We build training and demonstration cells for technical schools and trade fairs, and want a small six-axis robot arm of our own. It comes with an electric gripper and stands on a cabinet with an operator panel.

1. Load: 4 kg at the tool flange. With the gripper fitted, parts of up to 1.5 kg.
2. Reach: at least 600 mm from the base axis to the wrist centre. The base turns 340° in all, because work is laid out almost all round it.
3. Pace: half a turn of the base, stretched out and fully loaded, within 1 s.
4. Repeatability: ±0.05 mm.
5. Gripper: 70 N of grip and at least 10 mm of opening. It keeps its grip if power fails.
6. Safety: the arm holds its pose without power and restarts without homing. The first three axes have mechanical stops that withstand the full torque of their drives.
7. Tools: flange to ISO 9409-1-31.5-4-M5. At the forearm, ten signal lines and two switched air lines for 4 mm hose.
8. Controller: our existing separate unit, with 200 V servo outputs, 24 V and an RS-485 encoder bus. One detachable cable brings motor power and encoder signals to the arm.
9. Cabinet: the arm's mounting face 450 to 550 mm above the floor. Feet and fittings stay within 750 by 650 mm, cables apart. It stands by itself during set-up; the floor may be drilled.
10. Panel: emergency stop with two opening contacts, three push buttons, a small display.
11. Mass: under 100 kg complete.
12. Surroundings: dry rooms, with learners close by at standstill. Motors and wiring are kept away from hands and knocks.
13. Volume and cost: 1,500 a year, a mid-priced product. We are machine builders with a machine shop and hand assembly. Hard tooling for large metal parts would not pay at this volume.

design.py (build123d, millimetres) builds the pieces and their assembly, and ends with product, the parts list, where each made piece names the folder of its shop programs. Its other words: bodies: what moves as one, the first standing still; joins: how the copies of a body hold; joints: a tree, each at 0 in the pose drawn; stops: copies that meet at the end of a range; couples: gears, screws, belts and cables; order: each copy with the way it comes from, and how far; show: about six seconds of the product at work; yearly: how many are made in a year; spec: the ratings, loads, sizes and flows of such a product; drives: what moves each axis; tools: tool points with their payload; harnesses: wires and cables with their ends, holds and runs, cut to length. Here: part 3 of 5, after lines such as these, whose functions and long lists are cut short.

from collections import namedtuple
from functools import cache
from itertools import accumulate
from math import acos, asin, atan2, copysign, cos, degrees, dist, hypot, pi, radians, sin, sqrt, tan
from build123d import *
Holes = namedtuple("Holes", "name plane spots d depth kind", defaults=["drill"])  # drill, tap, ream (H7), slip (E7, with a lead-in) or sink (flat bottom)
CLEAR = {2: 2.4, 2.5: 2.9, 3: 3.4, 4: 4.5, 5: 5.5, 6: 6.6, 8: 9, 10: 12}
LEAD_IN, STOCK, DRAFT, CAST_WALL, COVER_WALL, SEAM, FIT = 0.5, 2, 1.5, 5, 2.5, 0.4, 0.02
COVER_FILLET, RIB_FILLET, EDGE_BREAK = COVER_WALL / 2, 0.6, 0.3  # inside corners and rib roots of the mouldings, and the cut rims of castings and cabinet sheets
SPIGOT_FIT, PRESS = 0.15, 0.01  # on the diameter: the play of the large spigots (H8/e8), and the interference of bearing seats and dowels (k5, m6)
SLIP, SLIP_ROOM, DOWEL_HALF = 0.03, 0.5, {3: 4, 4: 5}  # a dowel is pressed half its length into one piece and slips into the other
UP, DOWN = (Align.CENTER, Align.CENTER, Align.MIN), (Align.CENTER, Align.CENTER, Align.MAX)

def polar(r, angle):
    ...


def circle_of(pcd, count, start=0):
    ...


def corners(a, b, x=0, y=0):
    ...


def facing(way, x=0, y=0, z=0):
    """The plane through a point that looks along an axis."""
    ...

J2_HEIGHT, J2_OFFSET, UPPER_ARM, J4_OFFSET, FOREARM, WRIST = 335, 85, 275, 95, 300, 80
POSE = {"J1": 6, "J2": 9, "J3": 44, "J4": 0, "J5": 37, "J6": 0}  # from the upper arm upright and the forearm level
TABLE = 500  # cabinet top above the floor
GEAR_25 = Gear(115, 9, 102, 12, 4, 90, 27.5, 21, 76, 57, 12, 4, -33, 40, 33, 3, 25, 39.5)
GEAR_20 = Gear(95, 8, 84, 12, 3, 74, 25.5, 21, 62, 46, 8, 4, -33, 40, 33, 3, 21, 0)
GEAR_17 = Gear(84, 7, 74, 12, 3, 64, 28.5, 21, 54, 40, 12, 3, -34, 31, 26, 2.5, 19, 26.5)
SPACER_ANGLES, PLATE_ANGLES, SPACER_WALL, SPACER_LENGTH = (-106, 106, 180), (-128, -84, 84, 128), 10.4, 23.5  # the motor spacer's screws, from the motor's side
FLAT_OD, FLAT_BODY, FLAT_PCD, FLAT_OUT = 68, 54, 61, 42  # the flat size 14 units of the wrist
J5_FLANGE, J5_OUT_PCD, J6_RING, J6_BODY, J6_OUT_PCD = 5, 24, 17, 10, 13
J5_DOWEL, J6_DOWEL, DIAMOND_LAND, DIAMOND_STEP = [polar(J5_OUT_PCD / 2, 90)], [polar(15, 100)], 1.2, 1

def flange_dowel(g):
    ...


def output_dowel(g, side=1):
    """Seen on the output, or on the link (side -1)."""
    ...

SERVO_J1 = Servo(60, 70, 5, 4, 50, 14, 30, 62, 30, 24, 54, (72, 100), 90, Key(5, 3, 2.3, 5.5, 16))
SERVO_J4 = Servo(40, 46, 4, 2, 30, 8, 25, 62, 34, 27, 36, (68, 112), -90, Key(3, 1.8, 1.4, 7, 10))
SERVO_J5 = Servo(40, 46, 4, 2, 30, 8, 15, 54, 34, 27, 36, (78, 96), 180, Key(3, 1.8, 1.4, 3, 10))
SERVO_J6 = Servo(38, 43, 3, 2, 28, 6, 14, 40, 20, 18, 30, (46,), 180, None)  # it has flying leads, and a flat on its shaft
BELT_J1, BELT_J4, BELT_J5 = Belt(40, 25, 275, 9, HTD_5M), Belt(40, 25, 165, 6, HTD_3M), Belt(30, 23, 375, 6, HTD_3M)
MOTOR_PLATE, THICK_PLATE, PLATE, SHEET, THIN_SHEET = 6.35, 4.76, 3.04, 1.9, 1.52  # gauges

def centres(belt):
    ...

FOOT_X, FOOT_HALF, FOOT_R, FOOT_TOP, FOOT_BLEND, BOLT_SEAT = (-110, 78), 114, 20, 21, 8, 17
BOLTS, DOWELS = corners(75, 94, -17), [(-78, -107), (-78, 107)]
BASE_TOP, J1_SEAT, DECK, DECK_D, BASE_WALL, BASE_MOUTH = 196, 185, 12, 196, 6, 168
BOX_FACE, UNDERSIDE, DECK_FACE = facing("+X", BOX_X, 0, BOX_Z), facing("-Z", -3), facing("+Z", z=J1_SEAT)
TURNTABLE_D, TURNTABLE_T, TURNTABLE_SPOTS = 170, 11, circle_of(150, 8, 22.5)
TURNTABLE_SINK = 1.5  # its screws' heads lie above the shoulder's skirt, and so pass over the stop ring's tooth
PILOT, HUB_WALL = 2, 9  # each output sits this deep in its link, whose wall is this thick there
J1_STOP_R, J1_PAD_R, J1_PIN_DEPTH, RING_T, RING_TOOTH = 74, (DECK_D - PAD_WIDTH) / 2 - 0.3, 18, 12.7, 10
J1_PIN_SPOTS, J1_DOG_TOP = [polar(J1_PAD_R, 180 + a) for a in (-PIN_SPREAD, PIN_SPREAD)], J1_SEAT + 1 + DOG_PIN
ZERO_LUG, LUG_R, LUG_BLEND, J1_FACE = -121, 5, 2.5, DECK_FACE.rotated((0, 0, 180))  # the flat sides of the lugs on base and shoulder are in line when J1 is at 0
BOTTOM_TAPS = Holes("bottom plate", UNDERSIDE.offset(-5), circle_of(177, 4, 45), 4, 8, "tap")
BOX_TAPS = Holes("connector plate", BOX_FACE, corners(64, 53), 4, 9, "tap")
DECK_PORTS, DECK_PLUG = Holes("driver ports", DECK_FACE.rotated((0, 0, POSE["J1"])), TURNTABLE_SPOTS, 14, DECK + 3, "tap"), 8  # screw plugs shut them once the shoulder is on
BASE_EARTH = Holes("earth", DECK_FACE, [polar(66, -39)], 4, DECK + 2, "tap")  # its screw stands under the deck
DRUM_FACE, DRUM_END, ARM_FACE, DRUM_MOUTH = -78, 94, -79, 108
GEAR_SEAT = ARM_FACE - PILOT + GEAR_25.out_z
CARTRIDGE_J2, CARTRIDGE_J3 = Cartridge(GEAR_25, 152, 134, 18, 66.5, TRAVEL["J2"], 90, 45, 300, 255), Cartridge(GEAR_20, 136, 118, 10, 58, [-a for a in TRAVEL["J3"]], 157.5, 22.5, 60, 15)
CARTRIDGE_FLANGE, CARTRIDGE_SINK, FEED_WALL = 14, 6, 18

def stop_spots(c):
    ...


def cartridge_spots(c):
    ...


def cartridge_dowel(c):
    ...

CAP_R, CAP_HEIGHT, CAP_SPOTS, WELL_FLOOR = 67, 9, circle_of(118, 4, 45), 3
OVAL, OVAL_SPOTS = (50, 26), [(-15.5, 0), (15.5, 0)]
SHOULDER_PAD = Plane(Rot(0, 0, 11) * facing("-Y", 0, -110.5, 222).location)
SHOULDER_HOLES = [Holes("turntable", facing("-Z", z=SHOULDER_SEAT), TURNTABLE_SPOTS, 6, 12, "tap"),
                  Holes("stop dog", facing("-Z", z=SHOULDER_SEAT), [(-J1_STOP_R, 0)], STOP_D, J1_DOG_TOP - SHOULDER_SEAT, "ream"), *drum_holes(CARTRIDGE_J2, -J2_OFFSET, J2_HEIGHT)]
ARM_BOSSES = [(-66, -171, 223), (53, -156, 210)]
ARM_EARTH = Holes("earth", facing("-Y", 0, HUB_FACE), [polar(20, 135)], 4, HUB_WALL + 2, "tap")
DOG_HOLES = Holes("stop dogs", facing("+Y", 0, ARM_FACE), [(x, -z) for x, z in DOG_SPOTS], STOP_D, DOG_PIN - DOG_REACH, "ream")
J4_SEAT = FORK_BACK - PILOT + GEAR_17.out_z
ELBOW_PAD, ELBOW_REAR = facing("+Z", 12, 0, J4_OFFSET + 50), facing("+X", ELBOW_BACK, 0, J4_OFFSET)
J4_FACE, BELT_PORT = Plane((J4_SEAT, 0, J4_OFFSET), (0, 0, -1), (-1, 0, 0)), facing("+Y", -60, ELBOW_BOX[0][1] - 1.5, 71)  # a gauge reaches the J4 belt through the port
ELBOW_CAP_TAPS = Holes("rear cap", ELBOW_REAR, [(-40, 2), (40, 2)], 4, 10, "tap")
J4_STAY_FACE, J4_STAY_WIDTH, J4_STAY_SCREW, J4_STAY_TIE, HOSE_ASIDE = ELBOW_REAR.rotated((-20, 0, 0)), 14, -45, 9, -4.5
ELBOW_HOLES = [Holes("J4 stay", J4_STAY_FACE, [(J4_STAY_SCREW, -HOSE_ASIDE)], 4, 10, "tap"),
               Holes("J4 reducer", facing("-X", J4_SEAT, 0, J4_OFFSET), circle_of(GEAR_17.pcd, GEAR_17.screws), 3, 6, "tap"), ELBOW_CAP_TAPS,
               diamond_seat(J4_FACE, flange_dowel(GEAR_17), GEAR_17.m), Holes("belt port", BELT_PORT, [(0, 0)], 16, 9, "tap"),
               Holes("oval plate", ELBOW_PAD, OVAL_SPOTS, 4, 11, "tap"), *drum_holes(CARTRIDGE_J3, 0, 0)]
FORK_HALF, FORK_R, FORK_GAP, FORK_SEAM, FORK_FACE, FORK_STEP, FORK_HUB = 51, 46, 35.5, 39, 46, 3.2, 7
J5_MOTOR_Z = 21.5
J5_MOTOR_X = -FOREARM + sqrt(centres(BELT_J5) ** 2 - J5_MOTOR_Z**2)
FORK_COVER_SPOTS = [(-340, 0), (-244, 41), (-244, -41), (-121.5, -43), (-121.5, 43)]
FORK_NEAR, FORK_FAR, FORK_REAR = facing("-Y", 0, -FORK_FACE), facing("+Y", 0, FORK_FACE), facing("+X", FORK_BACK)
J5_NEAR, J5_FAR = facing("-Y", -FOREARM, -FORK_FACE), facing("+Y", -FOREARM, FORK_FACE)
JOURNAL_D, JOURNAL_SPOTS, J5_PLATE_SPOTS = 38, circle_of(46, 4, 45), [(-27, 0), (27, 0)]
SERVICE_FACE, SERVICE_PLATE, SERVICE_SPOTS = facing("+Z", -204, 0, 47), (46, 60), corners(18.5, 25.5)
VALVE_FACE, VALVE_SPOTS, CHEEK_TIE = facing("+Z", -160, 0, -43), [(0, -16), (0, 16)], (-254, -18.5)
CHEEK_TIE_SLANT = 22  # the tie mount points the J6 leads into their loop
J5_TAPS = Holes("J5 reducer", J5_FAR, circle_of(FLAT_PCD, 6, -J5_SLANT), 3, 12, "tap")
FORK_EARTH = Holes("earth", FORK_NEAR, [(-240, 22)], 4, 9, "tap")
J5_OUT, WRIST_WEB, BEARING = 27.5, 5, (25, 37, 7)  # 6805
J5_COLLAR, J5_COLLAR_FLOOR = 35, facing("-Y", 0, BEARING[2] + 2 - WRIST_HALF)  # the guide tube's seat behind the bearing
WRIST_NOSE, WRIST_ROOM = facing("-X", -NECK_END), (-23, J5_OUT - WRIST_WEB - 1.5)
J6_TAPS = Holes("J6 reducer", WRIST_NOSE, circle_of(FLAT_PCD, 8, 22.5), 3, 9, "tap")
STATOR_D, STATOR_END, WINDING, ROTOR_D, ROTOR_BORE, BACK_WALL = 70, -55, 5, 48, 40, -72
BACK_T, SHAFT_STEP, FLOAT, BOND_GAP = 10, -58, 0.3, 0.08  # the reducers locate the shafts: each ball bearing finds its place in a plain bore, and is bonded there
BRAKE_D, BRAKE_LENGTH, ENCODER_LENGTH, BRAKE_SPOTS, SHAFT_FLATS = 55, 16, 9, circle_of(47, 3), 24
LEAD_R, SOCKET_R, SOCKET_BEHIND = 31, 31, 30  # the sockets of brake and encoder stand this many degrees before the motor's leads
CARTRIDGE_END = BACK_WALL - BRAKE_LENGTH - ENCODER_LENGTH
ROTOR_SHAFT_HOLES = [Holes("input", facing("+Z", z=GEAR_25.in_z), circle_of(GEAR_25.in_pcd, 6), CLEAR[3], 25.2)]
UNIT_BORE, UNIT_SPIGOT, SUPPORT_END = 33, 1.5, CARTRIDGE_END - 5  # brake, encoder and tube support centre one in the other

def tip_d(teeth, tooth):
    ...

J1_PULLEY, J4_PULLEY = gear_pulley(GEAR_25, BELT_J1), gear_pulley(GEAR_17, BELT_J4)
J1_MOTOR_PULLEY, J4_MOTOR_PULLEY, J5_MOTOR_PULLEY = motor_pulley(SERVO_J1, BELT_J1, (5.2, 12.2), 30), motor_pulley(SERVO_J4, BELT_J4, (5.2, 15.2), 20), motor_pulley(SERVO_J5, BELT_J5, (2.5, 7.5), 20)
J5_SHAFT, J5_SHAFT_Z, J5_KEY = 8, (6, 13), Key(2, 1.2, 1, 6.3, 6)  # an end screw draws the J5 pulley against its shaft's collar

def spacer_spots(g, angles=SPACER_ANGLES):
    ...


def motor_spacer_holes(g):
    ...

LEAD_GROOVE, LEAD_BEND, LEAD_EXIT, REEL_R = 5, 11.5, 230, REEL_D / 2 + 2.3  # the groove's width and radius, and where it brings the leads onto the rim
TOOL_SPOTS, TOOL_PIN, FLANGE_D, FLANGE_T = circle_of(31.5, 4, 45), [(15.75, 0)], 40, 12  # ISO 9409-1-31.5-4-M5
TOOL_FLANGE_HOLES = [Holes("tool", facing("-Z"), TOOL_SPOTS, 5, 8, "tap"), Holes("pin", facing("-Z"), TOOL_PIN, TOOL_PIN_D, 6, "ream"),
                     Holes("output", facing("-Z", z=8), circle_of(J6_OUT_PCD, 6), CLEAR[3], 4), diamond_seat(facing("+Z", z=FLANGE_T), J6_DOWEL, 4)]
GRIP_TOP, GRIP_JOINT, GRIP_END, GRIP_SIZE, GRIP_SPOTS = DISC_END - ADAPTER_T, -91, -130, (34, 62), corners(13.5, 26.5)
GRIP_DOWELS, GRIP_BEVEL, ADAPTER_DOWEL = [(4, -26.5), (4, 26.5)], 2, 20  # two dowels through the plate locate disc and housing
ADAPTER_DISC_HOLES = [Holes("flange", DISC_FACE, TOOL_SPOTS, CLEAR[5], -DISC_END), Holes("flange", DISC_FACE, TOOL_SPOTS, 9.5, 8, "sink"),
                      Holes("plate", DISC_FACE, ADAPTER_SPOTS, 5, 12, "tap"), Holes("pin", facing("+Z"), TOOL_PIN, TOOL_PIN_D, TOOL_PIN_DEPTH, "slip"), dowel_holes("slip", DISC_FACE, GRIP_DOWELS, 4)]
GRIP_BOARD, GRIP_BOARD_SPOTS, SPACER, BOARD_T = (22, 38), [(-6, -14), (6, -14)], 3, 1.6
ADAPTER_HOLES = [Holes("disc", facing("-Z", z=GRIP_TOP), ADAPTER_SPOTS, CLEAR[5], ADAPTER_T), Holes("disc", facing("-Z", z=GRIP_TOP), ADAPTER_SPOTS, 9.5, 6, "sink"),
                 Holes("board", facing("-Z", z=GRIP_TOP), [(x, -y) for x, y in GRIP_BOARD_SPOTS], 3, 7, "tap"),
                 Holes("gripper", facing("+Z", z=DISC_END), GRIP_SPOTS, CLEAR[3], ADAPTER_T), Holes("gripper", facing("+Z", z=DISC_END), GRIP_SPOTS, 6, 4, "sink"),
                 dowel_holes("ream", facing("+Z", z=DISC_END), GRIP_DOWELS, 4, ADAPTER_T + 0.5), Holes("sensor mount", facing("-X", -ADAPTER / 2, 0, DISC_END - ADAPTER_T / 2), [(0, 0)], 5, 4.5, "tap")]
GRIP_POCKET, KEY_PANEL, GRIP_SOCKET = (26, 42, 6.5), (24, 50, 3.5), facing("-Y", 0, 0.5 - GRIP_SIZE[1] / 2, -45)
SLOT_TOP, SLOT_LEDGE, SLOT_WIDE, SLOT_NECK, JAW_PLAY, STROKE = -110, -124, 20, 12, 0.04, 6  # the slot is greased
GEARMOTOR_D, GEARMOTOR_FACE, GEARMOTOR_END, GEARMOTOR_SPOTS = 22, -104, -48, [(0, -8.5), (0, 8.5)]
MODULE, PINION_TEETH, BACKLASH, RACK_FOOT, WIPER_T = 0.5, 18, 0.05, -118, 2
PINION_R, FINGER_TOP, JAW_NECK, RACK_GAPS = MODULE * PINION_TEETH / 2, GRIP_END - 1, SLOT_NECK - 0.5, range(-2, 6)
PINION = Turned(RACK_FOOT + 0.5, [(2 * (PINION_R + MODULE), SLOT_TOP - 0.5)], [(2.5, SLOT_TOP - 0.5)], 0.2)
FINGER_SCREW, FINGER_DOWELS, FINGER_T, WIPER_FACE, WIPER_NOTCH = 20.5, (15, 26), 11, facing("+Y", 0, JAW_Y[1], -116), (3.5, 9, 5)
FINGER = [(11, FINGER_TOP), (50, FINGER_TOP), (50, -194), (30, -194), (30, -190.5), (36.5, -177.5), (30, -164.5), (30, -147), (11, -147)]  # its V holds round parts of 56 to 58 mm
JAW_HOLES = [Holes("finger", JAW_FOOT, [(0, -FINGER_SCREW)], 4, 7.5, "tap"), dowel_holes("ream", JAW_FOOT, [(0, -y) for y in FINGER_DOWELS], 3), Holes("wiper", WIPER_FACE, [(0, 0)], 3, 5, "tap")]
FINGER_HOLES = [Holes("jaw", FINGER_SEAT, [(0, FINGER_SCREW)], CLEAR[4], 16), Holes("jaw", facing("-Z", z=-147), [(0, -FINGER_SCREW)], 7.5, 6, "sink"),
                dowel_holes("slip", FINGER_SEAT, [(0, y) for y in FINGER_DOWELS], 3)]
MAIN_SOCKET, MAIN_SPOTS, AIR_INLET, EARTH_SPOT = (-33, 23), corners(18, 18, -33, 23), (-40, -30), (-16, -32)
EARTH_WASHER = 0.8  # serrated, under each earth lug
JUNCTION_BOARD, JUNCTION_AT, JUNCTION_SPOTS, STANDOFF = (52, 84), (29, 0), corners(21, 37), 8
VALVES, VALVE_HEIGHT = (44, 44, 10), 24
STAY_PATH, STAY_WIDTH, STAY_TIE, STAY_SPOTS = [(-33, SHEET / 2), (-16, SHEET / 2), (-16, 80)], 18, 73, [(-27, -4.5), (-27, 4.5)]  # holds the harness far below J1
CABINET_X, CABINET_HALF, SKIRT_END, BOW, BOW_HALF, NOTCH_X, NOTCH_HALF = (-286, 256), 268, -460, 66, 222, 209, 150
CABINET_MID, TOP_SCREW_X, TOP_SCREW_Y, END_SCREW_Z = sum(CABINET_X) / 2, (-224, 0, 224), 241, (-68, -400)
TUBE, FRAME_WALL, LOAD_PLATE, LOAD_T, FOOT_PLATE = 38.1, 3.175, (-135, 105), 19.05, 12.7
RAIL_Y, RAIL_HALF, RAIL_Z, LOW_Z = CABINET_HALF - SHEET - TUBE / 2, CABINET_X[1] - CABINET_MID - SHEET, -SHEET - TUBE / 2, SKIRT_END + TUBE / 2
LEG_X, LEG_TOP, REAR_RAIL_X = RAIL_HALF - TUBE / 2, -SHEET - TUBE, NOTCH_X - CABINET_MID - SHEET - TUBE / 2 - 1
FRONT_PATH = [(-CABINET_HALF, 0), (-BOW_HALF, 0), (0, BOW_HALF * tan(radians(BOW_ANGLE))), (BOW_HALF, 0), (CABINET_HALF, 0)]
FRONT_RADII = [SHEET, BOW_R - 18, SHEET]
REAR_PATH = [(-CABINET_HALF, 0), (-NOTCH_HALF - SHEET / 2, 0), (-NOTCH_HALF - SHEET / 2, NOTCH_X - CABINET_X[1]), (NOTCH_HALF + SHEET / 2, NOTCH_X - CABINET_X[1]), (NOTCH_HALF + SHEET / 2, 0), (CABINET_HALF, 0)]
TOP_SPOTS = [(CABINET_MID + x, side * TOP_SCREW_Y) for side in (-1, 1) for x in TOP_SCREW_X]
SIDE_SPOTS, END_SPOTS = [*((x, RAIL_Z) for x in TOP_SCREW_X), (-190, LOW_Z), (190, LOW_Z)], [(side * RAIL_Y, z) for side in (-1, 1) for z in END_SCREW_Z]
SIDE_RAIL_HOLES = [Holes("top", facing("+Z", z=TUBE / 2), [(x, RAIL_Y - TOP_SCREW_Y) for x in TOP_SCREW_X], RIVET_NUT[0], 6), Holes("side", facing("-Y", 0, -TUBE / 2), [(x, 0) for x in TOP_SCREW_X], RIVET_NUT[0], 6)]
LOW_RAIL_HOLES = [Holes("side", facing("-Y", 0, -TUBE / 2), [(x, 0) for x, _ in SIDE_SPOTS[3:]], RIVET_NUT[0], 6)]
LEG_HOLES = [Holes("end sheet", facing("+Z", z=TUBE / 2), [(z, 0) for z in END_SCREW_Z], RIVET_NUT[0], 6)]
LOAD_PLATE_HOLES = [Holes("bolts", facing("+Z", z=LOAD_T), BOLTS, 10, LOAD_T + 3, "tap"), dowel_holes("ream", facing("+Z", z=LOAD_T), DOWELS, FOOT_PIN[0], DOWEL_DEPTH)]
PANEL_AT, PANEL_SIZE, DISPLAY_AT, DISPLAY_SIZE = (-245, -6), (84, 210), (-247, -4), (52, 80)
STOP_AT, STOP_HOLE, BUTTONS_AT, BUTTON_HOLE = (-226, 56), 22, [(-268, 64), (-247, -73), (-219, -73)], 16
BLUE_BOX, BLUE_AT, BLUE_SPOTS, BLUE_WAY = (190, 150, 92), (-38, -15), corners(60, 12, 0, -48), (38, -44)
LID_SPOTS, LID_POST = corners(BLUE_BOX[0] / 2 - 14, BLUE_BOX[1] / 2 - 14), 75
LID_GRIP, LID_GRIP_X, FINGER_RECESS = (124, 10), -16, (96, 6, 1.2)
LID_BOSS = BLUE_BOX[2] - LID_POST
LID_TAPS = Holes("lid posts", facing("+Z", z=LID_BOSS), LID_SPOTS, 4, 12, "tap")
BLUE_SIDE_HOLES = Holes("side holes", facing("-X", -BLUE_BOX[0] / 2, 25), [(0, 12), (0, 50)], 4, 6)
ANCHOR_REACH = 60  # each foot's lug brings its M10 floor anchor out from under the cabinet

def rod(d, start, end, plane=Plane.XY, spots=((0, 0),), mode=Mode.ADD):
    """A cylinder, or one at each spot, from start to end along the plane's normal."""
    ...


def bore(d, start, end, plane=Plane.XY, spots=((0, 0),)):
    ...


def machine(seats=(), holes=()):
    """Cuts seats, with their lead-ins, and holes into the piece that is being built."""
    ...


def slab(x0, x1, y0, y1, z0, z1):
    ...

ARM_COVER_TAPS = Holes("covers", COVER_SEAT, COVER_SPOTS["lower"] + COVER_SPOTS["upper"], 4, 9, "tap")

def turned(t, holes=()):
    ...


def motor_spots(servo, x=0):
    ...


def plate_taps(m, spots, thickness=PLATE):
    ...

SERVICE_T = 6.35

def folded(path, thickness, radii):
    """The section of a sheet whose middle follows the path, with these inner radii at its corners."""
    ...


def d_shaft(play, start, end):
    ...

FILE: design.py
def make_pinion():
    base, root, tip = PINION_R * cos(radians(20)), PINION_R - 1.25 * MODULE, PINION_R + MODULE

    def flank(r):
        involute = [tan(a) - a for a in (acos(base / max(r, base)), radians(20))]
        return polar(r, degrees((pi * MODULE / 2 + BACKLASH) / 2 / PINION_R + involute[0] - involute[1]))

    with BuildPart() as pinion:
        add(turned(PINION))
        add(d_shaft(0, RACK_FOOT, SLOT_TOP), mode=Mode.SUBTRACT)
        with BuildSketch(mode=Mode.PRIVATE) as gap:
            with BuildLine():
                Polyline((flank(root)[0], 0), flank(root), flank(base))
                ThreePointArc(flank(base), flank(PINION_R + 0.1), flank(tip + 0.2))
                Line(flank(tip + 0.2), (flank(tip + 0.2)[0], 0))
                mirror(about=Plane.XZ)
            make_face()
        with BuildSketch(Plane.XY.offset(RACK_FOOT)), PolarLocations(0, PINION_TEETH, 180 / PINION_TEETH):
            add(gap.sketch)
        extrude(amount=SLOT_TOP - RACK_FOOT, mode=Mode.SUBTRACT)
    return pinion.part


def make_wiper():
    wide, neck, z = SLOT_WIDE / 2 - 0.3, SLOT_NECK / 2 - 0.3, WIPER_FACE.origin.Z
    (deep, mouth, floor), middle = WIPER_NOTCH, z - (SLOT_TOP + SLOT_LEDGE) / 2
    notch = [(wide, middle - mouth / 2), (wide - deep, middle - floor / 2), (wide - deep, middle + floor / 2), (wide, middle + mouth / 2)]
    half = [(wide, z - SLOT_TOP + 0.3), *notch, (wide, z - SLOT_LEDGE - 0.3), (neck, z - SLOT_LEDGE - 0.3), (neck, z - GRIP_END)]
    with BuildPart() as wiper:
        with BuildSketch():
            Polygon(*half, *((-x, y) for x, y in half[::-1]), align=None)
            Circle(CLEAR[3] / 2, mode=Mode.SUBTRACT)
        extrude(amount=WIPER_T)
    return wiper.part


def make_finger():
    with BuildPart() as finger:
        with BuildSketch(Plane.YZ) as outline:
            Polygon(*FINGER[::-1], align=None)
            fillet([outline.vertices().sort_by_distance((*FINGER[k], 0))[0] for k in (5, 7)], 2.5)
        extrude(amount=FINGER_T / 2, both=True)
        machine(holes=FINGER_HOLES)
    return finger.part


# ---------------------------------------------------------------- cabinet

def frame_tube(start, end, holes=()):
    with BuildPart() as tube:
        with BuildSketch(Plane.YZ.offset(start)):
            RectangleRounded(TUBE, TUBE, FRAME_WALL + 1)
            RectangleRounded(TUBE - 2 * FRAME_WALL, TUBE - 2 * FRAME_WALL, 1, mode=Mode.SUBTRACT)
        extrude(amount=end - start)
        machine(holes=holes)
    return tube.part


def make_side_rail():
    return frame_tube(-RAIL_HALF, RAIL_HALF, SIDE_RAIL_HOLES)


def make_low_rail():
    return frame_tube(TUBE - RAIL_HALF, RAIL_HALF - TUBE, LOW_RAIL_HOLES)


def make_cross_rail():
    return frame_tube(TUBE / 2 - RAIL_Y, RAIL_Y - TUBE / 2, CROSS_RAIL_HOLES)


def make_leg():
    return frame_tube(SKIRT_END, LEG_TOP, LEG_HOLES)


FOOT_PLATE_HOLES, CROSS_RAIL_HOLES = [plate_taps(10, [(0, 0)], FOOT_PLATE)], [Holes("vent and tie mount", facing("-Z", z=-TUBE / 2), [(0, 0)], 4, 5, "tap")]


def make_foot_plate():
    with BuildPart() as plate:
        with BuildSketch():
            RectangleRounded(TUBE - 2, TUBE - 2, 4)
        extrude(amount=FOOT_PLATE)
        machine(holes=FOOT_PLATE_HOLES)
    return plate.part


def make_load_plate():
    with BuildPart() as plate:
        add(slab(*LOAD_PLATE, TUBE / 2 - RAIL_Y, RAIL_Y - TUBE / 2, 0, LOAD_T))
        machine(holes=LOAD_PLATE_HOLES)
    return plate.part


def brush_edges(sheet):
    across = sheet.edges().filter_by(lambda e: abs(e.length - SHEET) < 0.001)
    chamfer([e for face in sheet.faces() if any(e in across for e in face.edges()) for e in face.edges() - across], EDGE_BREAK)


def make_top_sheet():
    (front, back), half = CABINET_X, CABINET_HALF
    side = [(front, BOW_HALF), (front, half), (back, half), (back, NOTCH_HALF), (NOTCH_X, NOTCH_HALF)]
    with BuildPart() as sheet:
        with BuildSketch():
            with BuildLine():
                ThreePointArc((front, -BOW_HALF), (front - BOW - 3, 0), side[0])
                Polyline(*side, *((x, -y) for x, y in side[::-1]))
            make_face()
            with Locations(DISPLAY_AT):
                Rectangle(DISPLAY_SIZE[0] - 7, DISPLAY_SIZE[1] - 7, mode=Mode.SUBTRACT)
        extrude(amount=SHEET)
        brush_edges(sheet)
        for d, spots in ((CLEAR[8], TOP_SPOTS), (CLEAR[10], BOLTS), (7, DOWELS), (STOP_HOLE + 0.4, [STOP_AT]), (BUTTON_HOLE + 0.4, BUTTONS_AT)):
            bore(d, 0, SHEET, spots=spots)
    return sheet.part


def make_operator_panel():
    with BuildPart() as panel:
        with BuildSketch():
            with Locations(PANEL_AT):
                RectangleRounded(*PANEL_SIZE, 10)
            with Locations(DISPLAY_AT):
                RectangleRounded(DISPLAY_SIZE[0] + 1, DISPLAY_SIZE[1] + 1, 2, mode=Mode.SUBTRACT)
        extrude(amount=THIN_SHEET)
        bore(STOP_HOLE + 0.4, 0, THIN_SHEET, spots=[STOP_AT])
        bore(BUTTON_HOLE + 0.4, 0, THIN_SHEET, spots=BUTTONS_AT)
    return panel.part


def make_side_sheet():
    with BuildPart() as sheet:
        add(slab(-RAIL_HALF + 0.3, RAIL_HALF - 0.3, SKIRT_END, -SHEET - SEAM, 0, SHEET))
        brush_edges(sheet)
        bore(CLEAR[8], 0, SHEET, spots=SIDE_SPOTS)
    return sheet.part


def make_front_sheet():
    with BuildPart() as sheet:
        extrude(Pos(0, 0, SKIRT_END) * folded(FRONT_PATH, SHEET, FRONT_RADII), amount=-SKIRT_END - SHEET - SEAM, dir=(0, 0, 1))
        brush_edges(sheet)
        bore(CLEAR[8] + 1, -SHEET, SHEET, Plane.XZ, END_SPOTS)
    return sheet.part


REAR_HOLES = [(CLEAR[8] + 1, END_SPOTS), (CLEAR[4], [(-BLUE_AT[0] - x, BLUE_AT[1] + z) for x, z in BLUE_SPOTS]), (22, [(-BLUE_AT[0] - BLUE_WAY[0], BLUE_AT[1] + BLUE_WAY[1])])]


def make_rear_sheet():
    with BuildPart() as sheet:
        extrude(Pos(0, 0, SKIRT_END) * folded(REAR_PATH, SHEET, [SHEET] * 4), amount=-SKIRT_END - SHEET - SEAM, dir=(0, 0, 1))
        brush_edges(sheet)
        for d, spots in REAR_HOLES:
            bore(d, -60, 60, Plane.XZ, spots)
    return sheet.part


def junction_box_skin():
    with BuildPart() as skin:
        with BuildSketch(Plane.XY.offset(BLUE_BOX[2])):
            RectangleRounded(*BLUE_BOX[:2], 6)
        extrude(amount=-BLUE_BOX[2], taper=1)
        fillet(skin.edges().group_by(Axis.Z)[0], 4)
    return skin.part


def junction_box_moulding():
    width, height, depth = BLUE_BOX
    with BuildPart() as case:
        add(junction_box_skin())
        with BuildSketch(Plane.XY.offset(depth)):
            RectangleRounded(width - 6, height - 6, 3)
        extrude(amount=3 - depth, taper=1, mode=Mode.SUBTRACT)
        fillet(case.faces().filter_by(Plane.XY).sort_by(Axis.Z)[1].edges(), COVER_FILLET)
        add([Solid.make_cone(4.2, 4, LID_BOSS - 3, Plane((x, y, 3))) for x, y in LID_SPOTS])
        machine(holes=[LID_TAPS])
        bore(CLEAR[4], 0, 3, spots=BLUE_SPOTS)
        bore(16, 0, 3, spots=[BLUE_WAY])
    return case.part


def make_junction_box():  # the blue case
    with BuildPart() as case:
        add(junction_box_moulding())
        machine(holes=[BLUE_SIDE_HOLES])
    return case.part


def make_box_lid():
    with BuildPart() as lid:
        with BuildSketch():
            RectangleRounded(*BLUE_BOX[:2], 6)
            with Locations((LID_GRIP_X, BLUE_BOX[1] / 2)):
                RectangleRounded(LID_GRIP[0], 2 * LID_GRIP[1], 6)
        extrude(amount=3)
        with BuildSketch(), Locations((LID_GRIP_X, (BLUE_BOX[1] + LID_GRIP[1]) / 2)):
            SlotOverall(*FINGER_RECESS[:2])
        extrude(amount=FINGER_RECESS[2], taper=20, mode=Mode.SUBTRACT)
        bore(CLEAR[4], 0, 3, spots=LID_SPOTS)
        bore(12.3, 0, 3, spots=[BLUE_WAY])
    return lid.part


# ---------------------------------------------------------------- bought units

@cache
def gear_housing(g):
    with BuildPart() as case:
        rod(g.body, -g.depth, g.out_z - 4)
        chamfer(case.edges().filter_by(GeomType.CIRCLE), 0.8)
        rod(g.od, 0, g.flange)
        bore(CLEAR[g.m], 0, g.flange, spots=circle_of(g.pcd, g.screws))
        bore(g.m + SLIP, 0, g.flange, spots=flange_dowel(g))
        bore(g.out_d + 0.6, 2, g.out_z)
        bore(g.bore + 5.6, -g.depth, 2)
        bore(g.body - 20, 8 - g.depth, -2)
        if g.post_r:
            bore(4, -g.depth, 7 - g.depth, spots=spacer_spots(g))
    return case.part


@cache
def gear_output(g):
    with BuildPart() as disc:
        rod(g.out_d, 2.3, g.out_z)
        chamfer(disc.edges().filter_by(GeomType.CIRCLE), LEAD_IN)
        bore(g.out_m, g.out_z - 8, g.out_z, spots=circle_of(g.out_pcd, g.out_screws))
        bore(g.out_m + SLIP, g.out_z - DOWEL_HALF[g.out_m] - SLIP_ROOM, g.out_z, spots=output_dowel(g))
        bore(g.bore + 5.6, 0, g.out_z)
    return disc.part


@cache
def gear_input(g):
    with BuildPart() as shaft:
        rod(g.bore + 5, g.in_z, g.out_z - 1)
        rod(g.in_d, g.in_z, -g.depth - 0.4)
        rod(g.body - 21, 8.5 - g.depth, -2.5)  # the wave generator
        bore(g.in_m, g.in_z, -g.depth, spots=circle_of(g.in_pcd, 6))
        bore(g.bore, g.in_z, g.out_z)
    return shaft.part


def make_j5_reducer():
    with BuildPart() as case:
        rod(FLAT_BODY, J5_OUT + 2.5 - FORK_FACE, 0)
        chamfer(case.edges().sort_by(Axis.Z)[0], LEAD_IN)
        rod(FLAT_OD, 0, J5_FLANGE)
        bore(FLAT_OUT + 0.6, -20, -8)
        bore(34, -8, 2)
        bore(J5_SHAFT + 4.4, 2, J5_FLANGE)
        bore(CLEAR[3], 0, J5_FLANGE, spots=J5_TAPS.spots)
    return case.part


def make_j5_output():
    with BuildPart() as disc:
        rod(FLAT_OUT, J5_OUT - FORK_FACE, -8.3)
        chamfer(disc.edges().filter_by(GeomType.CIRCLE), 0.3)
        bore(3, J5_OUT - FORK_FACE, J5_OUT - FORK_FACE + 6, spots=circle_of(J5_OUT_PCD, 6))
        bore(3 + SLIP, J5_OUT - FORK_FACE, J5_OUT - FORK_FACE + DOWEL_HALF[3] + SLIP_ROOM, spots=J5_DOWEL)
    return disc.part


def parallel_key(key):
    """Lies along z from 0, on x = 0."""
    with BuildPart() as piece:
        with BuildSketch(facing("+X", z=key.length / 2)):
            SlotOverall(key.length, key.width, rotation=90)
        extrude(amount=key.width)
    return piece.part


def key_seat(shaft, key):
    return Pos(shaft / 2 - key.sunk, 0, key.start)


def make_j5_input():
    with BuildPart() as shaft:
        rod(33.4, -7.7, 1.7)
        rod(J5_SHAFT + 4, 0, J5_SHAFT_Z[0])
        rod(J5_SHAFT, 0, J5_SHAFT_Z[1] - 0.2)
        add(key_seat(J5_SHAFT, J5_KEY) * parallel_key(J5_KEY), mode=Mode.SUBTRACT)
        bore(4, 4, J5_SHAFT_Z[1])
    return shaft.part


def make_j6_reducer():
    with BuildPart() as case:
        rod(FLAT_OD, 0, J6_RING - 5)
        chamfer(case.edges().filter_by(GeomType.CIRCLE), LEAD_IN)
        rod(FLAT_OD, J6_RING - 5, J6_RING)
        rod(FLAT_BODY, -J6_BODY, 0)
        bore(FLAT_OUT + 0.6, 4.5, J6_RING)
        bore(SERVO_J6.pilot, -J6_BODY, 0)
        bore(SERVO_J6.pilot + 2, 2.5 - J6_BODY, 4.5)
        bore(CLEAR[3], 0, J6_RING, spots=J6_TAPS.spots)
        bore(3, -J6_BODY, 6 - J6_BODY, spots=motor_spots(SERVO_J6))
    return case.part


def make_j6_output():
    with BuildPart() as disc:
        rod(FLAT_OUT, FLANGE_T, FLANGE_T + 7.2)
        add(ring(SERVO_J6.pilot + 1.4, SERVO_J6.pilot, FLANGE_T, FLANGE_T + 18))  # the flexspline
        bore(7, FLANGE_T, FLANGE_T + PILOT + 0.5)
        bore(3, FLANGE_T, FLANGE_T + 6.5, spots=circle_of(J6_OUT_PCD, 6))
        bore(4 + SLIP, FLANGE_T, FLANGE_T + DOWEL_HALF[4] + SLIP_ROOM, spots=J6_DOWEL)
    return disc.part


def ring(outer, inner, start, end, flat=None):
    with BuildPart() as piece:
        with BuildSketch(Plane.XY.offset(start)):
            Circle(outer / 2)
            with BuildSketch(mode=Mode.SUBTRACT):
                Circle(inner / 2)
                if flat:
                    with Locations((sum(flat) / 2, 0)):
                        Rectangle(flat[1] - flat[0], inner, mode=Mode.INTERSECT)
        extrude(amount=end - start)
    return piece.part


def servo_frame(s, start, end, fluted=True):
    with BuildPart() as frame:
        add(slab(-s.side / 2, s.side / 2, -s.side / 2, s.side / 2, start, end))
        rod(s.pcd + 2 * s.m, start, end, mode=Mode.INTERSECT)
        if fluted:
            bore(2 * s.m + 2, start, end, spots=circle_of(s.pcd + 1, 4, 45))
    return frame.part


def servo_stator(s):
    with BuildPart() as case:
        add([servo_frame(s, -5, 0, False), servo_frame(s, -s.stator, -5)])
        rod(s.pilot, 0, 2)
        bore(CLEAR[s.m], -5, 0, spots=motor_spots(s))
        bore(s.side / 2 + 1, -s.stator, -8)
        bore(s.shaft + 0.2, -8, 2)
    return case.part


def servo_rotor(s):
    with BuildPart() as rotor:
        rod(s.shaft, -s.stator - s.brake - 6, s.reach)
        rod(s.side / 2, 3 - s.stator, -9)  # magnets
        rod(s.side - 14, -s.stator - 5, -s.stator - 2)  # brake disc
        rod(s.encoder_d - 14, -s.stator - s.brake - 6, -s.stator - s.brake - 5)  # code disc
        add(key_seat(s.shaft, s.key) * parallel_key(s.key) if s.key else slab(s.shaft / 2 - 0.5, s.shaft, -s.shaft, s.shaft, 2.5, s.reach), mode=Mode.SUBTRACT)
    return rotor.part


def servo_socket(s, k):
    return Rot(0, 0, s.facing) * slab(s.side / 4, s.side / 2 + 1, -0.22 * s.side, 0.22 * s.side, -s.sockets[k] - 5, 5 - s.sockets[k])


def servo_brake(s):
    with BuildPart() as case:
        add(servo_frame(s, -s.stator - s.brake, -s.stator))
        add(servo_socket(s, 0))
        bore(s.side - 12, -s.stator - 5.5, -s.stator)
        bore(s.shaft + 1, -s.stator - s.brake, -s.stator)
    return case.part


def servo_encoder(s):
    top = -s.stator - s.brake
    with BuildPart() as cap:
        rod(s.encoder_d, top - s.encoder, top)
        chamfer(cap.edges().sort_by(Axis.Z)[0], 2)
        if s.sockets[1:]:
            add(servo_socket(s, 1))
        bore(s.encoder_d - 12, top - 8, top)
    return cap.part


def frameless_stator(c):
    with BuildPart() as stator:
        add(ring(STATOR_D - 2 * FIT, ROTOR_D + 1, STATOR_END, STATOR_END + c.stack))
        add(ring(STATOR_D - 4, ROTOR_D + 3, STATOR_END - WINDING, STATOR_END + c.stack + WINDING))
    return stator.part


def hollow_unit(start, end, room):
    """The fixed part of the hollow brake or encoder; its disc turns in the room."""
    with BuildPart() as case:
        add(ring(BRAKE_D - FIT, UNIT_BORE, start, end))
        if end < BACK_WALL:
            add([ring(UNIT_BORE + 1, 30, end - UNIT_SPIGOT, end), ring(UNIT_BORE - FIT, 30, end, end + UNIT_SPIGOT)])
        add(Rot(0, 0, CARTRIDGE_J3.leads - SOCKET_BEHIND) * slab(24, SOCKET_R, -7, 7, (start + end) / 2 - 3, (start + end) / 2 + 3))
        bore(41, *room)
        bore(CLEAR[4], start, end, spots=BRAKE_SPOTS)
    return case.part


def hollow_disc(start, end, room):
    play = PRESS + FIT
    flats = (-(SHAFT_FLATS + play) / 2, (SHAFT_FLATS + play) / 2)
    with BuildPart() as disc:
        add([ring(28.5, BEARING[0] + play, start, min(end, BACK_WALL - 1), flats), ring(40.4, 28, room[0] + 0.3, room[1] - 0.3)])
    return disc.part


BRAKE = (BACK_WALL - BRAKE_LENGTH, BACK_WALL, (BACK_WALL - 14, BACK_WALL - 10))
ENCODER = (CARTRIDGE_END, BRAKE[0], (CARTRIDGE_END + 2, CARTRIDGE_END + 7))


def toothed_belt(belt):
    x, a, b = centres(belt), tip_d(belt.large, belt.tooth) / 2, tip_d(belt.small, belt.tooth) / 2
    wrap = degrees(acos((a - b) / x))
    with BuildPart() as band:
        for back, mode in ((belt.tooth.back, Mode.ADD), (0, Mode.SUBTRACT)):
            (u, v), (p, q) = polar(a + back, wrap), polar(b + back, wrap)
            with BuildSketch():
                with BuildLine():
                    ThreePointArc((u, v), (-a - back, 0), (u, -v))
                    ThreePointArc((x + p, -q), (x + b + back, 0), (x + p, q))
                    Line((u, v), (x + p, q))
                    Line((u, -v), (x + p, -q))
                make_face()
            extrude(amount=belt.width, dir=(0, 0, 1), mode=mode)
    return band.part


def make_gear_motor():
    with BuildPart() as motor:
        rod(GEARMOTOR_D - FIT, GEARMOTOR_FACE, GEARMOTOR_END)
        bore(2, GEARMOTOR_FACE, GEARMOTOR_FACE + 5.5, spots=GEARMOTOR_SPOTS)
        bore(4.2, GEARMOTOR_FACE, GEARMOTOR_FACE + 10)
    return motor.part


def stack(*steps, hole=0):
    """A plain round part from (diameter, from, to) steps; a negative diameter is a hexagon across flats."""
    with BuildPart() as piece:
        for d, start, end in steps:
            with BuildSketch(Plane.XY.offset(start)):
                Circle(d / 2) if d > 0 else RegularPolygon(-d / 2, 6, major_radius=False)
            extrude(amount=end - start)
        if hole:
            bore(*hole)
    return piece.part

def dowel(d, start, end, over=PRESS):
    with BuildPart() as pin:
        rod(d + over, start, end)  # m6 to be pressed in, h7 to be bonded
        chamfer(pin.edges().filter_by(GeomType.CIRCLE), d / 15)
    return pin.part


def locating_pin(d, length, shank, diamond=False, step=0):
    """Its shank is p6, and its head g6 with a tapered lead. A diamond head is relieved along x, and bears on two lands."""
    lead, reach = (length - shank) / 6, (sqrt(d**2 - DIAMOND_LAND**2) + DIAMOND_LAND * tan(radians(60))) / 2
    with BuildPart() as pin:
        with BuildSketch(Plane.XY.offset(shank)):
            Circle((d - PRESS) / 2)
            if diamond:
                Polygon((0, -reach), (reach * tan(radians(30)), 0), (0, reach), (-reach * tan(radians(30)), 0), mode=Mode.INTERSECT)
        extrude(amount=length - shank)
        Cone(d / 2 + (length - lead) * tan(radians(15)), d / 2 - lead * tan(radians(15)), length, align=UP, mode=Mode.INTERSECT)
        rod(d + step + 2 * PRESS, 0, shank)
        chamfer(pin.edges().sort_by(Axis.Z)[0], d / 12)
    return pin.part


def standoff(m, flats, length, stud):
    return stack((m, -stud, 0), (-flats, 0, length), hole=(m, length - 9, length))


def make_deck_plug():
    with BuildPart() as plug:
        add(dowel(DECK_PORTS.d, -DECK_PLUG, 0, 0))
        with BuildSketch():
            RegularPolygon(DECK_PORTS.d / 4, 6, major_radius=False)
        extrude(amount=-DECK_PLUG / 2, mode=Mode.SUBTRACT)
    return plug.part


def make_levelling_foot():  # with its lock nut, and a lug for a floor anchor
    top = TABLE + SKIRT_END - FOOT_PLATE
    with BuildPart() as foot:
        add(stack((80, 0, 5), (30, 5, 10), (-14, 10, 16), (10, 16, 60), (-16, top - 8, top)))
        with BuildSketch(), Locations((ANCHOR_REACH / 2, 0)):
            SlotCenterToCenter(ANCHOR_REACH, 44)
        extrude(amount=5)
        bore(CLEAR[10], 0, 5, spots=[(ANCHOR_REACH, 0)])
    return foot.part


def make_valve_terminal():
    x, y = VALVES[0] / 2, VALVES[1] / 2
    with BuildPart() as block:
        add([slab(-x, x, -y, y, 0, VALVES[2]), slab(-x, x, -y, 10 - y, 0, VALVE_HEIGHT), slab(-x, x, y - 10, y, 0, VALVE_HEIGHT)])
        bore(4, 0, 8, spots=VALVE_SPOTS)
        bore(4, 2, VALVES[2])
    return block.part


def make_air_elbow():
    with BuildPart() as fitting:
        add(stack((5, -3, 0), (-8, 0, 3), (9.5, 3, 14), (-7, 14, 16.5), (3, 16.5, 19), (7, 19, 23)))
        rod(10, 0, 13, facing("-Y", z=8.6))
        bore(4, 6, 13, facing("-Y", z=8.6))
    return fitting.part


def make_main_socket():
    with BuildPart() as socket:
        with BuildSketch():
            RectangleRounded(44, 44, 4)
        extrude(amount=3)
        rod(34, -12, 0)
        rod(36, 3, 18)
        bore(CLEAR[3], 0, 3, spots=corners(18, 18))
    return socket.part


def make_main_plug():
    with BuildPart() as plug:
        add(stack((46, 7, 30), (42, 30, 48), (45, 48, 58), (34, 58, 70), (26, 70, 80), hole=(36, 7, 18)))
        rod(3, 9, 28, spots=circle_of(45, 8, 22.5))  # grip ribs on the coupling ring and on the gland's nut
        rod(3, 49, 57, spots=circle_of(44, 8, 22.5))
    return plug.part


def make_tie_mount():
    with BuildPart() as saddle:
        add(slab(-5, 14, -5, 5, 0, 2))
        add(slab(5, 14, -5, 5, 0, 6))
        add(slab(5, 14, -2.5, 2.5, 2, 4.5), mode=Mode.SUBTRACT)
        bore(CLEAR[4], 0, 2)
    return saddle.part


def knob(d, start, end, stem=None, hole=None):
    with BuildPart() as head:
        rod(d, start, end)
        fillet(head.edges().sort_by(Axis.Z)[-1], d / 12)
        if stem:
            rod(*stem)
        if hole:
            bore(*hole)
    return head.part


def make_button_body():
    with BuildPart() as body:
        with BuildSketch():
            RectangleRounded(19, 22, 2)
        extrude(amount=3)
        rod(BUTTON_HOLE, -28, 0)
        bore(8, -6, 3)
    return body.part


def make_button_cap():
    return knob(13, 4.5, 9, (8 + PRESS, -4, 4.5))


def make_display():
    x, y = (v / 2 - 4 for v in DISPLAY_SIZE)
    with BuildPart() as module:
        with BuildSketch():
            RectangleRounded(*DISPLAY_SIZE, 2)
        extrude(amount=1.2)
        add(slab(-x, x, -y, y, -14, 0))
    return module.part


HEADS = {"ISO4762": {2: (3.8, 2, 1.5), 2.5: (4.5, 2.5, 2), 3: (5.5, 3, 2.5), 4: (7, 4, 3), 5: (8.5, 5, 4), 6: (10, 6, 5), 10: (16, 10, 8)},
         "ISO7380": {3: (5.7, 1.65, 2), 4: (7.6, 2.2, 2.5)}, "ISO7380-2": {8: (14, 4.4, 5)}, "ISO4026": {3: (3, 0, 1.5)}}


@cache
def screw(standard, m, length):
    d, height, key = HEADS[standard][m]
    with BuildPart() as piece:
        with BuildSketch(Plane.XZ):
            with BuildLine():
                shank = [(0, height), (0, -length), (0.38 * m, -length), (m / 2, 0.12 * m - length), (m / 2, 0)]
                if standard == "ISO4026":
                    Polyline(*shank, close=True)
                elif standard == "ISO4762":
                    Polyline(*shank, (d / 2, 0), (d / 2, 0.9 * height), (0.45 * d, height), close=True)
                else:
                    Polyline((0.62 * key, height), *shank, (d / 2, 0), (d / 2, 0.15 * height))
                    RadiusArc((d / 2, 0.15 * height), (0.62 * key, height), -0.6 * d)
            make_face()
        revolve(axis=Axis.Z)
        if standard == "ISO7380-2":
            rod(17.8, 0, 1.5)
        with BuildSketch(Plane.XY.offset(height)):
            RegularPolygon(key / 2, 6, major_radius=False)
        extrude(amount=-0.55 * (height or m), mode=Mode.SUBTRACT)
    return piece.part


# ---------------------------------------------------------------- where the pieces stand

BASE = Pos(0, 0, TABLE)
SHOULDER = BASE * Rot(0, 0, POSE["J1"])
ARM = SHOULDER * Pos(-J2_OFFSET, 0, J2_HEIGHT) * Rot(0, -POSE["J2"], 0)
ELBOW = ARM * Pos(0, 0, UPPER_ARM) * Rot(0, -POSE["J3"], 0)
FORK = ELBOW * Pos(0, 0, J4_OFFSET) * Rot(-POSE["J4"], 0, 0)
HAND = FORK * Pos(-FOREARM, 0, 0) * Rot(0, -POSE["J5"], 0)
TOOL = HAND * Pos(-WRIST, 0, 0) * Rot(0, 90, 0) * Rot(0, 0, -POSE["J6"])
FLIP, HALF_TURN = Rot(180, 0, 0), Rot(0, 0, 180)

J1_GEAR, J1_OUTPUT = BASE * J1_FACE.location, SHOULDER * DECK_FACE.location
J2_GEAR = SHOULDER * facing("-Y", -J2_OFFSET, GEAR_SEAT, J2_HEIGHT).location
J3_GEAR = ELBOW * facing("-Y", 0, GEAR_SEAT).location
J4_GEAR = ELBOW * J4_FACE.location
J5_GEAR, J6_GEAR = FORK * J5_FAR.location, HAND * WRIST_NOSE.location
J2_OUTPUT, J3_OUTPUT = (ARM * facing("-Y", 0, GEAR_SEAT, z).location for z in (0, UPPER_ARM))
J4_OUTPUT, J5_OUTPUT = FORK * facing("-X", J4_SEAT).location, HAND * facing("+Y", 0, FORK_FACE).location
J1_PLATE, J4_PLATE = (at * Pos(0, 0, -g.depth - SPACER_LENGTH - MOTOR_PLATE) for at, g in ((J1_GEAR, GEAR_25), (J4_GEAR, GEAR_17)))
J1_MOTOR, J4_MOTOR = J1_PLATE * Pos(centres(BELT_J1), 0), J4_PLATE * Pos(centres(BELT_J4), 0)
J5_MOTOR, J6_MOTOR = FORK * facing("+Y", J5_MOTOR_X, FORK_FACE, J5_MOTOR_Z).location, J6_GEAR * Pos(0, 0, -J6_BODY) * Rot(0, 0, 180)
DRUMS, CARTRIDGES, TURNING = (J2_GEAR, J3_GEAR), (CARTRIDGE_J2, CARTRIDGE_J3), J1_OUTPUT * Pos(0, 0, GEAR_25.out_z)
DRUM_BACKS = [J2_GEAR * Rot(0, 0, CARTRIDGE_J2.leads - CARTRIDGE_J3.leads), J3_GEAR]
DRUM_CAPS = [SHOULDER * facing("+Y", -J2_OFFSET, DRUM_END, J2_HEIGHT).location, ELBOW * facing("+Y", 0, DRUM_END).location]
OVALS = [SHOULDER * SHOULDER_PAD.location, ELBOW * ELBOW_PAD.location]
BACK, BOTTOM, SERVICE, VALVE = BASE * BOX_FACE.location, BASE * BOTTOM_TAPS.plane.location, FORK * SERVICE_FACE.location, FORK * VALVE_FACE.location
JUNCTION, INLET = BACK * Pos(*JUNCTION_AT, -STANDOFF) * FLIP, BACK * Pos(*MAIN_SOCKET, PLATE)
JAWS, GRIP_INLET = (TOOL, TOOL * HALF_TURN), TOOL * GRIP_SOCKET.location
DRIVER = TOOL * Pos(0, 0, GRIP_TOP - SPACER) * Rot(0, 180, 0)


def radial(at, r, angle, z=0):
    return at * Rot(0, 0, angle) * Pos(r, 0, z)


def at_each(at, spots, z=0):
    return [at * Pos(x, y, z) for x, y in spots]


def from_below(at, spots, z=0):
    return [place * FLIP for place in at_each(at, spots, z)]


def clocked(at, spots, z=0):
    return [radial(at, hypot(x, y), degrees(atan2(y, x)), z) for x, y in spots]


def into(at, holes, grip):
    return at_each(at * holes.plane.location, holes.spots, grip)


EARTH_POINTS = [*from_below(BASE, BASE_EARTH.spots, J1_SEAT - DECK), *into(SHOULDER, SHOULDER_HOLES[-1], 0), *into(ARM, ARM_EARTH, 0), *into(ELBOW, ELBOW_HOLES[-1], 0), *into(FORK, FORK_EARTH, 0)]
# The earth stud is screwed tight in the connector plate, over the inner lug, and stays so while the outer lead goes under its nut
STUD_INSIDE, STUD_OUTSIDE = BACK * Pos(*EARTH_SPOT) * FLIP, BACK * Pos(*EARTH_SPOT, PLATE)
HUB_TOP, STAY = GEAR_25.out_z + HUB_WALL, J1_PLATE * FLIP


def on_brake_screw(at, k, turn):
    return radial(at, BRAKE_SPOTS[0][0], 120 * k, SUPPORT_END) * Rot(0, 0, turn) * FLIP


BRACKETS = [on_brake_screw(J2_GEAR, 0, -35), radial(J2_OUTPUT, GEAR_25.out_pcd / 2, 90, HUB_TOP), radial(J3_OUTPUT, GEAR_20.out_pcd / 2, 270, HUB_TOP),
            on_brake_screw(J3_GEAR, 0, -50), on_brake_screw(J3_GEAR, 1, -55), VALVE * Pos(0, 0, VALVES[2]) * HALF_TURN]
STOP_PINS = [*at_each(BASE, J1_PIN_SPOTS, J1_SEAT - J1_PIN_DEPTH), *(p for at, c in zip(DRUMS, CARTRIDGES) for p in at_each(at, stop_spots(c), -CARTRIDGE_FLANGE))]
DOGS = [SHOULDER * Pos(-J1_STOP_R, 0, J1_DOG_TOP) * FLIP, *into(ARM, DOG_HOLES, -DOG_HOLES.depth)]
KEYS = {axis: at * key_seat(shaft, key) for axis, at, shaft, key in (("J1", J1_MOTOR, SERVO_J1.shaft, SERVO_J1.key), ("J4", J4_MOTOR, SERVO_J4.shaft, SERVO_J4.key),
                                                                  ("J5", J5_MOTOR, SERVO_J5.shaft, SERVO_J5.key), ("J5 input", J5_GEAR, J5_SHAFT, J5_KEY))}
J4_STAY = ELBOW * J4_STAY_FACE.location * Pos(0, -HOSE_ASIDE)
J5_GUIDE = HAND * J5_COLLAR_FLOOR.location * Rot(0, 0, LEAD_EXIT)
J5_SHAFT_END, BELT_PLUG = J5_GEAR * Pos(0, 0, J5_SHAFT_Z[1]), ELBOW * BELT_PORT.location

HOLLOW = {"J1": (GEAR_25, J1_GEAR, J1_OUTPUT, "Base"), "J2": (GEAR_25, J2_GEAR, J2_OUTPUT, "J2 motor housing"),
          "J3": (GEAR_20, J3_GEAR, J3_OUTPUT, "J3 motor housing"), "J4": (GEAR_17, J4_GEAR, J4_OUTPUT, "Elbow housing")}
DRIVEN = {"J1": "Turntable", "J2": "Upper arm", "J3": "Upper arm", "J4": "Fork"}
DOWEL_NAMES, DIAMOND_NAMES = {3: "Small dowel", 4: "Large dowel"}, {3: "Small diamond pin", 4: "Large diamond pin"}
PINNED = {  # the pin, the copy that it is pressed into, its places on that copy's face
    **{f"{axis} flange": (DIAMOND_NAMES[g.m], f"{seat}-1", clocked(at, flange_dowel(g))) for axis, (g, at, _, seat) in HOLLOW.items()},
    **{f"{axis} output": (DIAMOND_NAMES[g.out_m], f"{DRIVEN[axis]}-1", clocked(at * FLIP, output_dowel(g, -1), -g.out_z)) for axis, (g, _, at, _) in HOLLOW.items()},
    **{f"{axis} drum": (DOWEL_NAMES[4], f"{axis} motor housing-1", from_below(at, cartridge_dowel(c), -CARTRIDGE_FLANGE)) for axis, at, c in zip(("J2", "J3"), DRUMS, CARTRIDGES)},
    "J5 output": (DIAMOND_NAMES[3], "Wrist body-1", clocked(J5_OUTPUT, J5_DOWEL, J5_OUT - FORK_FACE)), "J6 output": (DIAMOND_NAMES[4], "Tool flange-1", clocked(TOOL, J6_DOWEL, FLANGE_T)),
    "guide": (DOWEL_NAMES[4], "Jaw guide-1", at_each(TOOL, GRIP_DOWELS, GRIP_JOINT)), **{f"jaw {k}": (DOWEL_NAMES[3], f"Jaw-{k}", into(at, JAW_HOLES[1], 0)) for k, at in enumerate(JAWS, 1)}}
DOWEL_PLACES = {name: [(joint, place) for joint, (pin, _, places) in PINNED.items() if pin == name for place in places] for name in (*DOWEL_NAMES.values(), *DIAMOND_NAMES.values())}

CABINET = BASE * Pos(CABINET_MID, 0)
SIDES = [CABINET, CABINET * HALF_TURN]
LEGS = [side * Pos(LEG_X, y) for side in SIDES for y in (-RAIL_Y, RAIL_Y)]
CROSS_RAILS = [CABINET * Pos(x, 0, z) * Rot(0, 0, 90) for x, z in ((-LEG_X, LOW_Z), (REAR_RAIL_X, LOW_Z), (REAR_RAIL_X, RAIL_Z))]
SIDE_SHEETS = [side * facing("-Y", 0, SHEET - CABINET_HALF).location for side in SIDES]
FRONT_SHEET, REAR_SHEET = (side * Pos(-RAIL_HALF - SHEET / 2, 0) * Rot(0, 0, 90) for side in SIDES)
PANEL, BLUE = BASE * Pos(0, 0, THIN_SHEET), BASE * facing("+X", NOTCH_X, *BLUE_AT).location
LID = BLUE * Pos(0, 0, BLUE_BOX[2])
SHEET_SPOTS = [*at_each(BASE, TOP_SPOTS), *(p for at in SIDE_SHEETS for p in at_each(at, SIDE_SPOTS, SHEET)),
                 *(p for at in (FRONT_SHEET, REAR_SHEET) for p in from_below(at * Plane.XZ.location, END_SPOTS, -SHEET / 2))]
TIE_MOUNTS = [FORK * FORK_NEAR.location * Pos(*CHEEK_TIE) * Rot(0, 0, CHEEK_TIE_SLANT - 90), ARM * facing("-Y", *ARM_BOSSES[1]).location * Rot(0, 0, 20),
              OVALS[1] * Pos(*OVAL_SPOTS[0], THIN_SHEET) * Rot(0, 0, 90), CROSS_RAILS[2] * Pos(0, 0, -TUBE / 2) * FLIP]


def over_brackets(places):
    """A screw that also holds a cable bracket sits higher by the bracket's thickness."""
    return [p * Pos(0, 0, THIN_SHEET * any((p.position - b.position).length < 0.1 for b in BRACKETS)) for p in places]


def flange_screws(at, g):
    return at_each(at, circle_of(g.pcd, g.screws), g.flange)


def output_screws(at, g, wall=HUB_WALL):
    return over_brackets(at_each(at, circle_of(g.out_pcd, g.out_screws), g.out_z + wall))


def set_screw(at, p):
    """It bears on the key."""
    return at * facing("+X", p.blank.inside[0][0] / 2 - p.key.sunk + p.key.width + 4, 0, p.holes[0].plane.origin.Z).location


CAP, BUTTON, FLANGED = "ISO4762", "ISO7380", "ISO7380-2"
SCREWS = {  # standard, thread, length, places
    "Sheet screw": (FLANGED, 8, 20, SHEET_SPOTS),
    "Box screw": (BUTTON, 4, 10, at_each(BLUE, BLUE_SPOTS, 3)),
    "Lid screw": (BUTTON, 4, 10, at_each(LID, LID_SPOTS, 3)),
    "Foot bolt": (CAP, 10, 35, at_each(BASE, BOLTS, BOLT_SEAT + 2)),
    "Bottom screw": (BUTTON, 4, 8, at_each(BOTTOM, BOTTOM_TAPS.spots, SHEET)),
    "Connector plate screw": (BUTTON, 4, 10, into(BASE, BOX_TAPS, PLATE)),
    "Socket screw": (CAP, 3, 6, at_each(BACK, MAIN_SPOTS, PLATE + 3)),
    "Earth screw": (CAP, 4, 8, [at * Pos(0, 0, EARTH_WASHER) for at in EARTH_POINTS]),
    "Earth stud": (CAP, 4, 12, [STUD_INSIDE * Pos(0, 0, EARTH_WASHER)]),
    "Board screw": (CAP, 3, 6, at_each(JUNCTION, JUNCTION_SPOTS, BOARD_T)),
    "J1 flange screw": (CAP, 4, 16, flange_screws(J1_GEAR, GEAR_25)),
    "J1 output screw": (CAP, 4, 16, output_screws(J1_OUTPUT, GEAR_25)),
    "Turntable screw": (CAP, 6, 20, from_below(TURNING, TURNTABLE_SPOTS, TURNTABLE_SINK - PILOT)),
    "J1 pulley screw": (CAP, 3, 16, into(J1_GEAR, J1_PULLEY.holes[0], 0)),
    "Spacer screw": (CAP, 4, 20, [p for at, g in ((J1_GEAR, GEAR_25), (J4_GEAR, GEAR_17)) for h in motor_spacer_holes(g)[1:2] for p in into(at, h, -h.depth)]),
    "J1 plate screw": (CAP, 4, 16, from_below(J1_PLATE, spacer_spots(GEAR_25, PLATE_ANGLES))),
    "J1 motor screw": (CAP, 5, 12, from_below(J1_MOTOR, motor_spots(SERVO_J1), -5)),
    "Bracket screw": (CAP, 4, 8, [*at_each(STAY, STAY_SPOTS, SHEET), BRACKETS[-1] * Pos(0, 0, THIN_SHEET), J4_STAY * Pos(J4_STAY_SCREW, 0, THIN_SHEET)]),
    "Set screw": ("ISO4026", 3, 4, [set_screw(J1_MOTOR, J1_MOTOR_PULLEY), set_screw(J4_MOTOR, J4_MOTOR_PULLEY), set_screw(J5_MOTOR, J5_MOTOR_PULLEY)]),
    "End screw": (BUTTON, 4, 8, [J5_SHAFT_END * Pos(0, 0, 1)]),
    "J2 flange screw": (CAP, 4, 16, flange_screws(J2_GEAR, GEAR_25)),
    "J3 flange screw": (CAP, 3, 16, flange_screws(J3_GEAR, GEAR_20)),
    "Shaft screw": (CAP, 3, 30, [p for at in DRUMS for p in from_below(at, ROTOR_SHAFT_HOLES[0].spots, SHAFT_STEP)]),
    "Brake screw": (CAP, 4, 40, over_brackets([p for at in DRUMS for p in from_below(at, BRAKE_SPOTS, SUPPORT_END)])),
    "Cartridge screw": (CAP, 5, 16, [p for at, c in zip(DRUMS, CARTRIDGES) for p in at_each(at, cartridge_spots(c), -CARTRIDGE_SINK)]),
    "Arm screw": (CAP, 4, 16, output_screws(J2_OUTPUT, GEAR_25) + output_screws(J3_OUTPUT, GEAR_20)),
    "Drum cap screw": (CAP, 4, 10, [p for at in DRUM_CAPS for p in at_each(at, CAP_SPOTS, WELL_FLOOR)]),
    "Arm cover screw": (CAP, 4, 10, into(ARM, ARM_COVER_TAPS, WELL_FLOOR)),
    "Elbow cap screw": (CAP, 4, 10, into(ELBOW, ELBOW_CAP_TAPS, WELL_FLOOR)),
    "Oval plate screw": (BUTTON, 4, 8, at_each(OVALS[0], OVAL_SPOTS, THIN_SHEET) + at_each(OVALS[1], OVAL_SPOTS[1:], THIN_SHEET)),
    "Tie mount screw": (BUTTON, 4, 8, [at * Pos(0, 0, 2) for at in TIE_MOUNTS]),
    "J4 flange screw": (CAP, 3, 12, flange_screws(J4_GEAR, GEAR_17)),
    "J4 output screw": (CAP, 3, 14, output_screws(J4_OUTPUT, GEAR_17, FORK_HUB)),
    "J4 pulley screw": (CAP, 2.5, 12, into(J4_GEAR, J4_PULLEY.holes[0], 0)),
    "J4 plate screw": (CAP, 4, 16, from_below(J4_PLATE, spacer_spots(GEAR_17, PLATE_ANGLES))),
    "J4 motor screw": (CAP, 4, 12, from_below(J4_MOTOR, motor_spots(SERVO_J4), -5)),
    "J5 flange screw": (CAP, 3, 12, into(FORK, J5_TAPS, J5_FLANGE)),
    "J5 output screw": (CAP, 3, 10, at_each(HAND * facing("-Y", 0, J5_OUT - WRIST_WEB).location, circle_of(J5_OUT_PCD, 6))),
    "J5 plate screw": (CAP, 4, 12, at_each(J5_MOTOR, J5_PLATE_SPOTS, THICK_PLATE)),
    "J5 motor screw": (CAP, 4, 10, from_below(J5_MOTOR, motor_spots(SERVO_J5), -5)),
    "Journal screw": (BUTTON, 3, 8, at_each(FORK * J5_NEAR.location, JOURNAL_SPOTS, 3)),
    "Valve screw": (CAP, 4, 12, from_below(VALVE, VALVE_SPOTS, -5)),
    "Service screw": (BUTTON, 3, 10, at_each(SERVICE, SERVICE_SPOTS, SERVICE_T)),
    "Fork cover screw": (CAP, 3, 8, [p for face in (FORK_NEAR, FORK_FAR) for p in at_each(FORK * face.location, FORK_COVER_SPOTS, WELL_FLOOR)]),
    "J6 motor screw": (CAP, 3, 10, from_below(J6_MOTOR, motor_spots(SERVO_J6), -5)),
    "J6 ring screw": (CAP, 3, 25, into(HAND, J6_TAPS, J6_RING)),
    "Flange screw": (CAP, 3, 10, into(TOOL, TOOL_FLANGE_HOLES[2], 0)),
    "Disc screw": (CAP, 5, 16, into(TOOL, ADAPTER_DISC_HOLES[1], -ADAPTER_DISC_HOLES[1].depth)),
    "Adapter screw": (CAP, 5, 16, into(TOOL, ADAPTER_HOLES[1], -ADAPTER_HOLES[1].depth)),
    "Housing screw": (CAP, 3, 16, into(TOOL, ADAPTER_HOLES[4], -ADAPTER_HOLES[4].depth)),
    "Driver screw": (CAP, 3, 10, at_each(DRIVER, GRIP_BOARD_SPOTS, BOARD_T)),
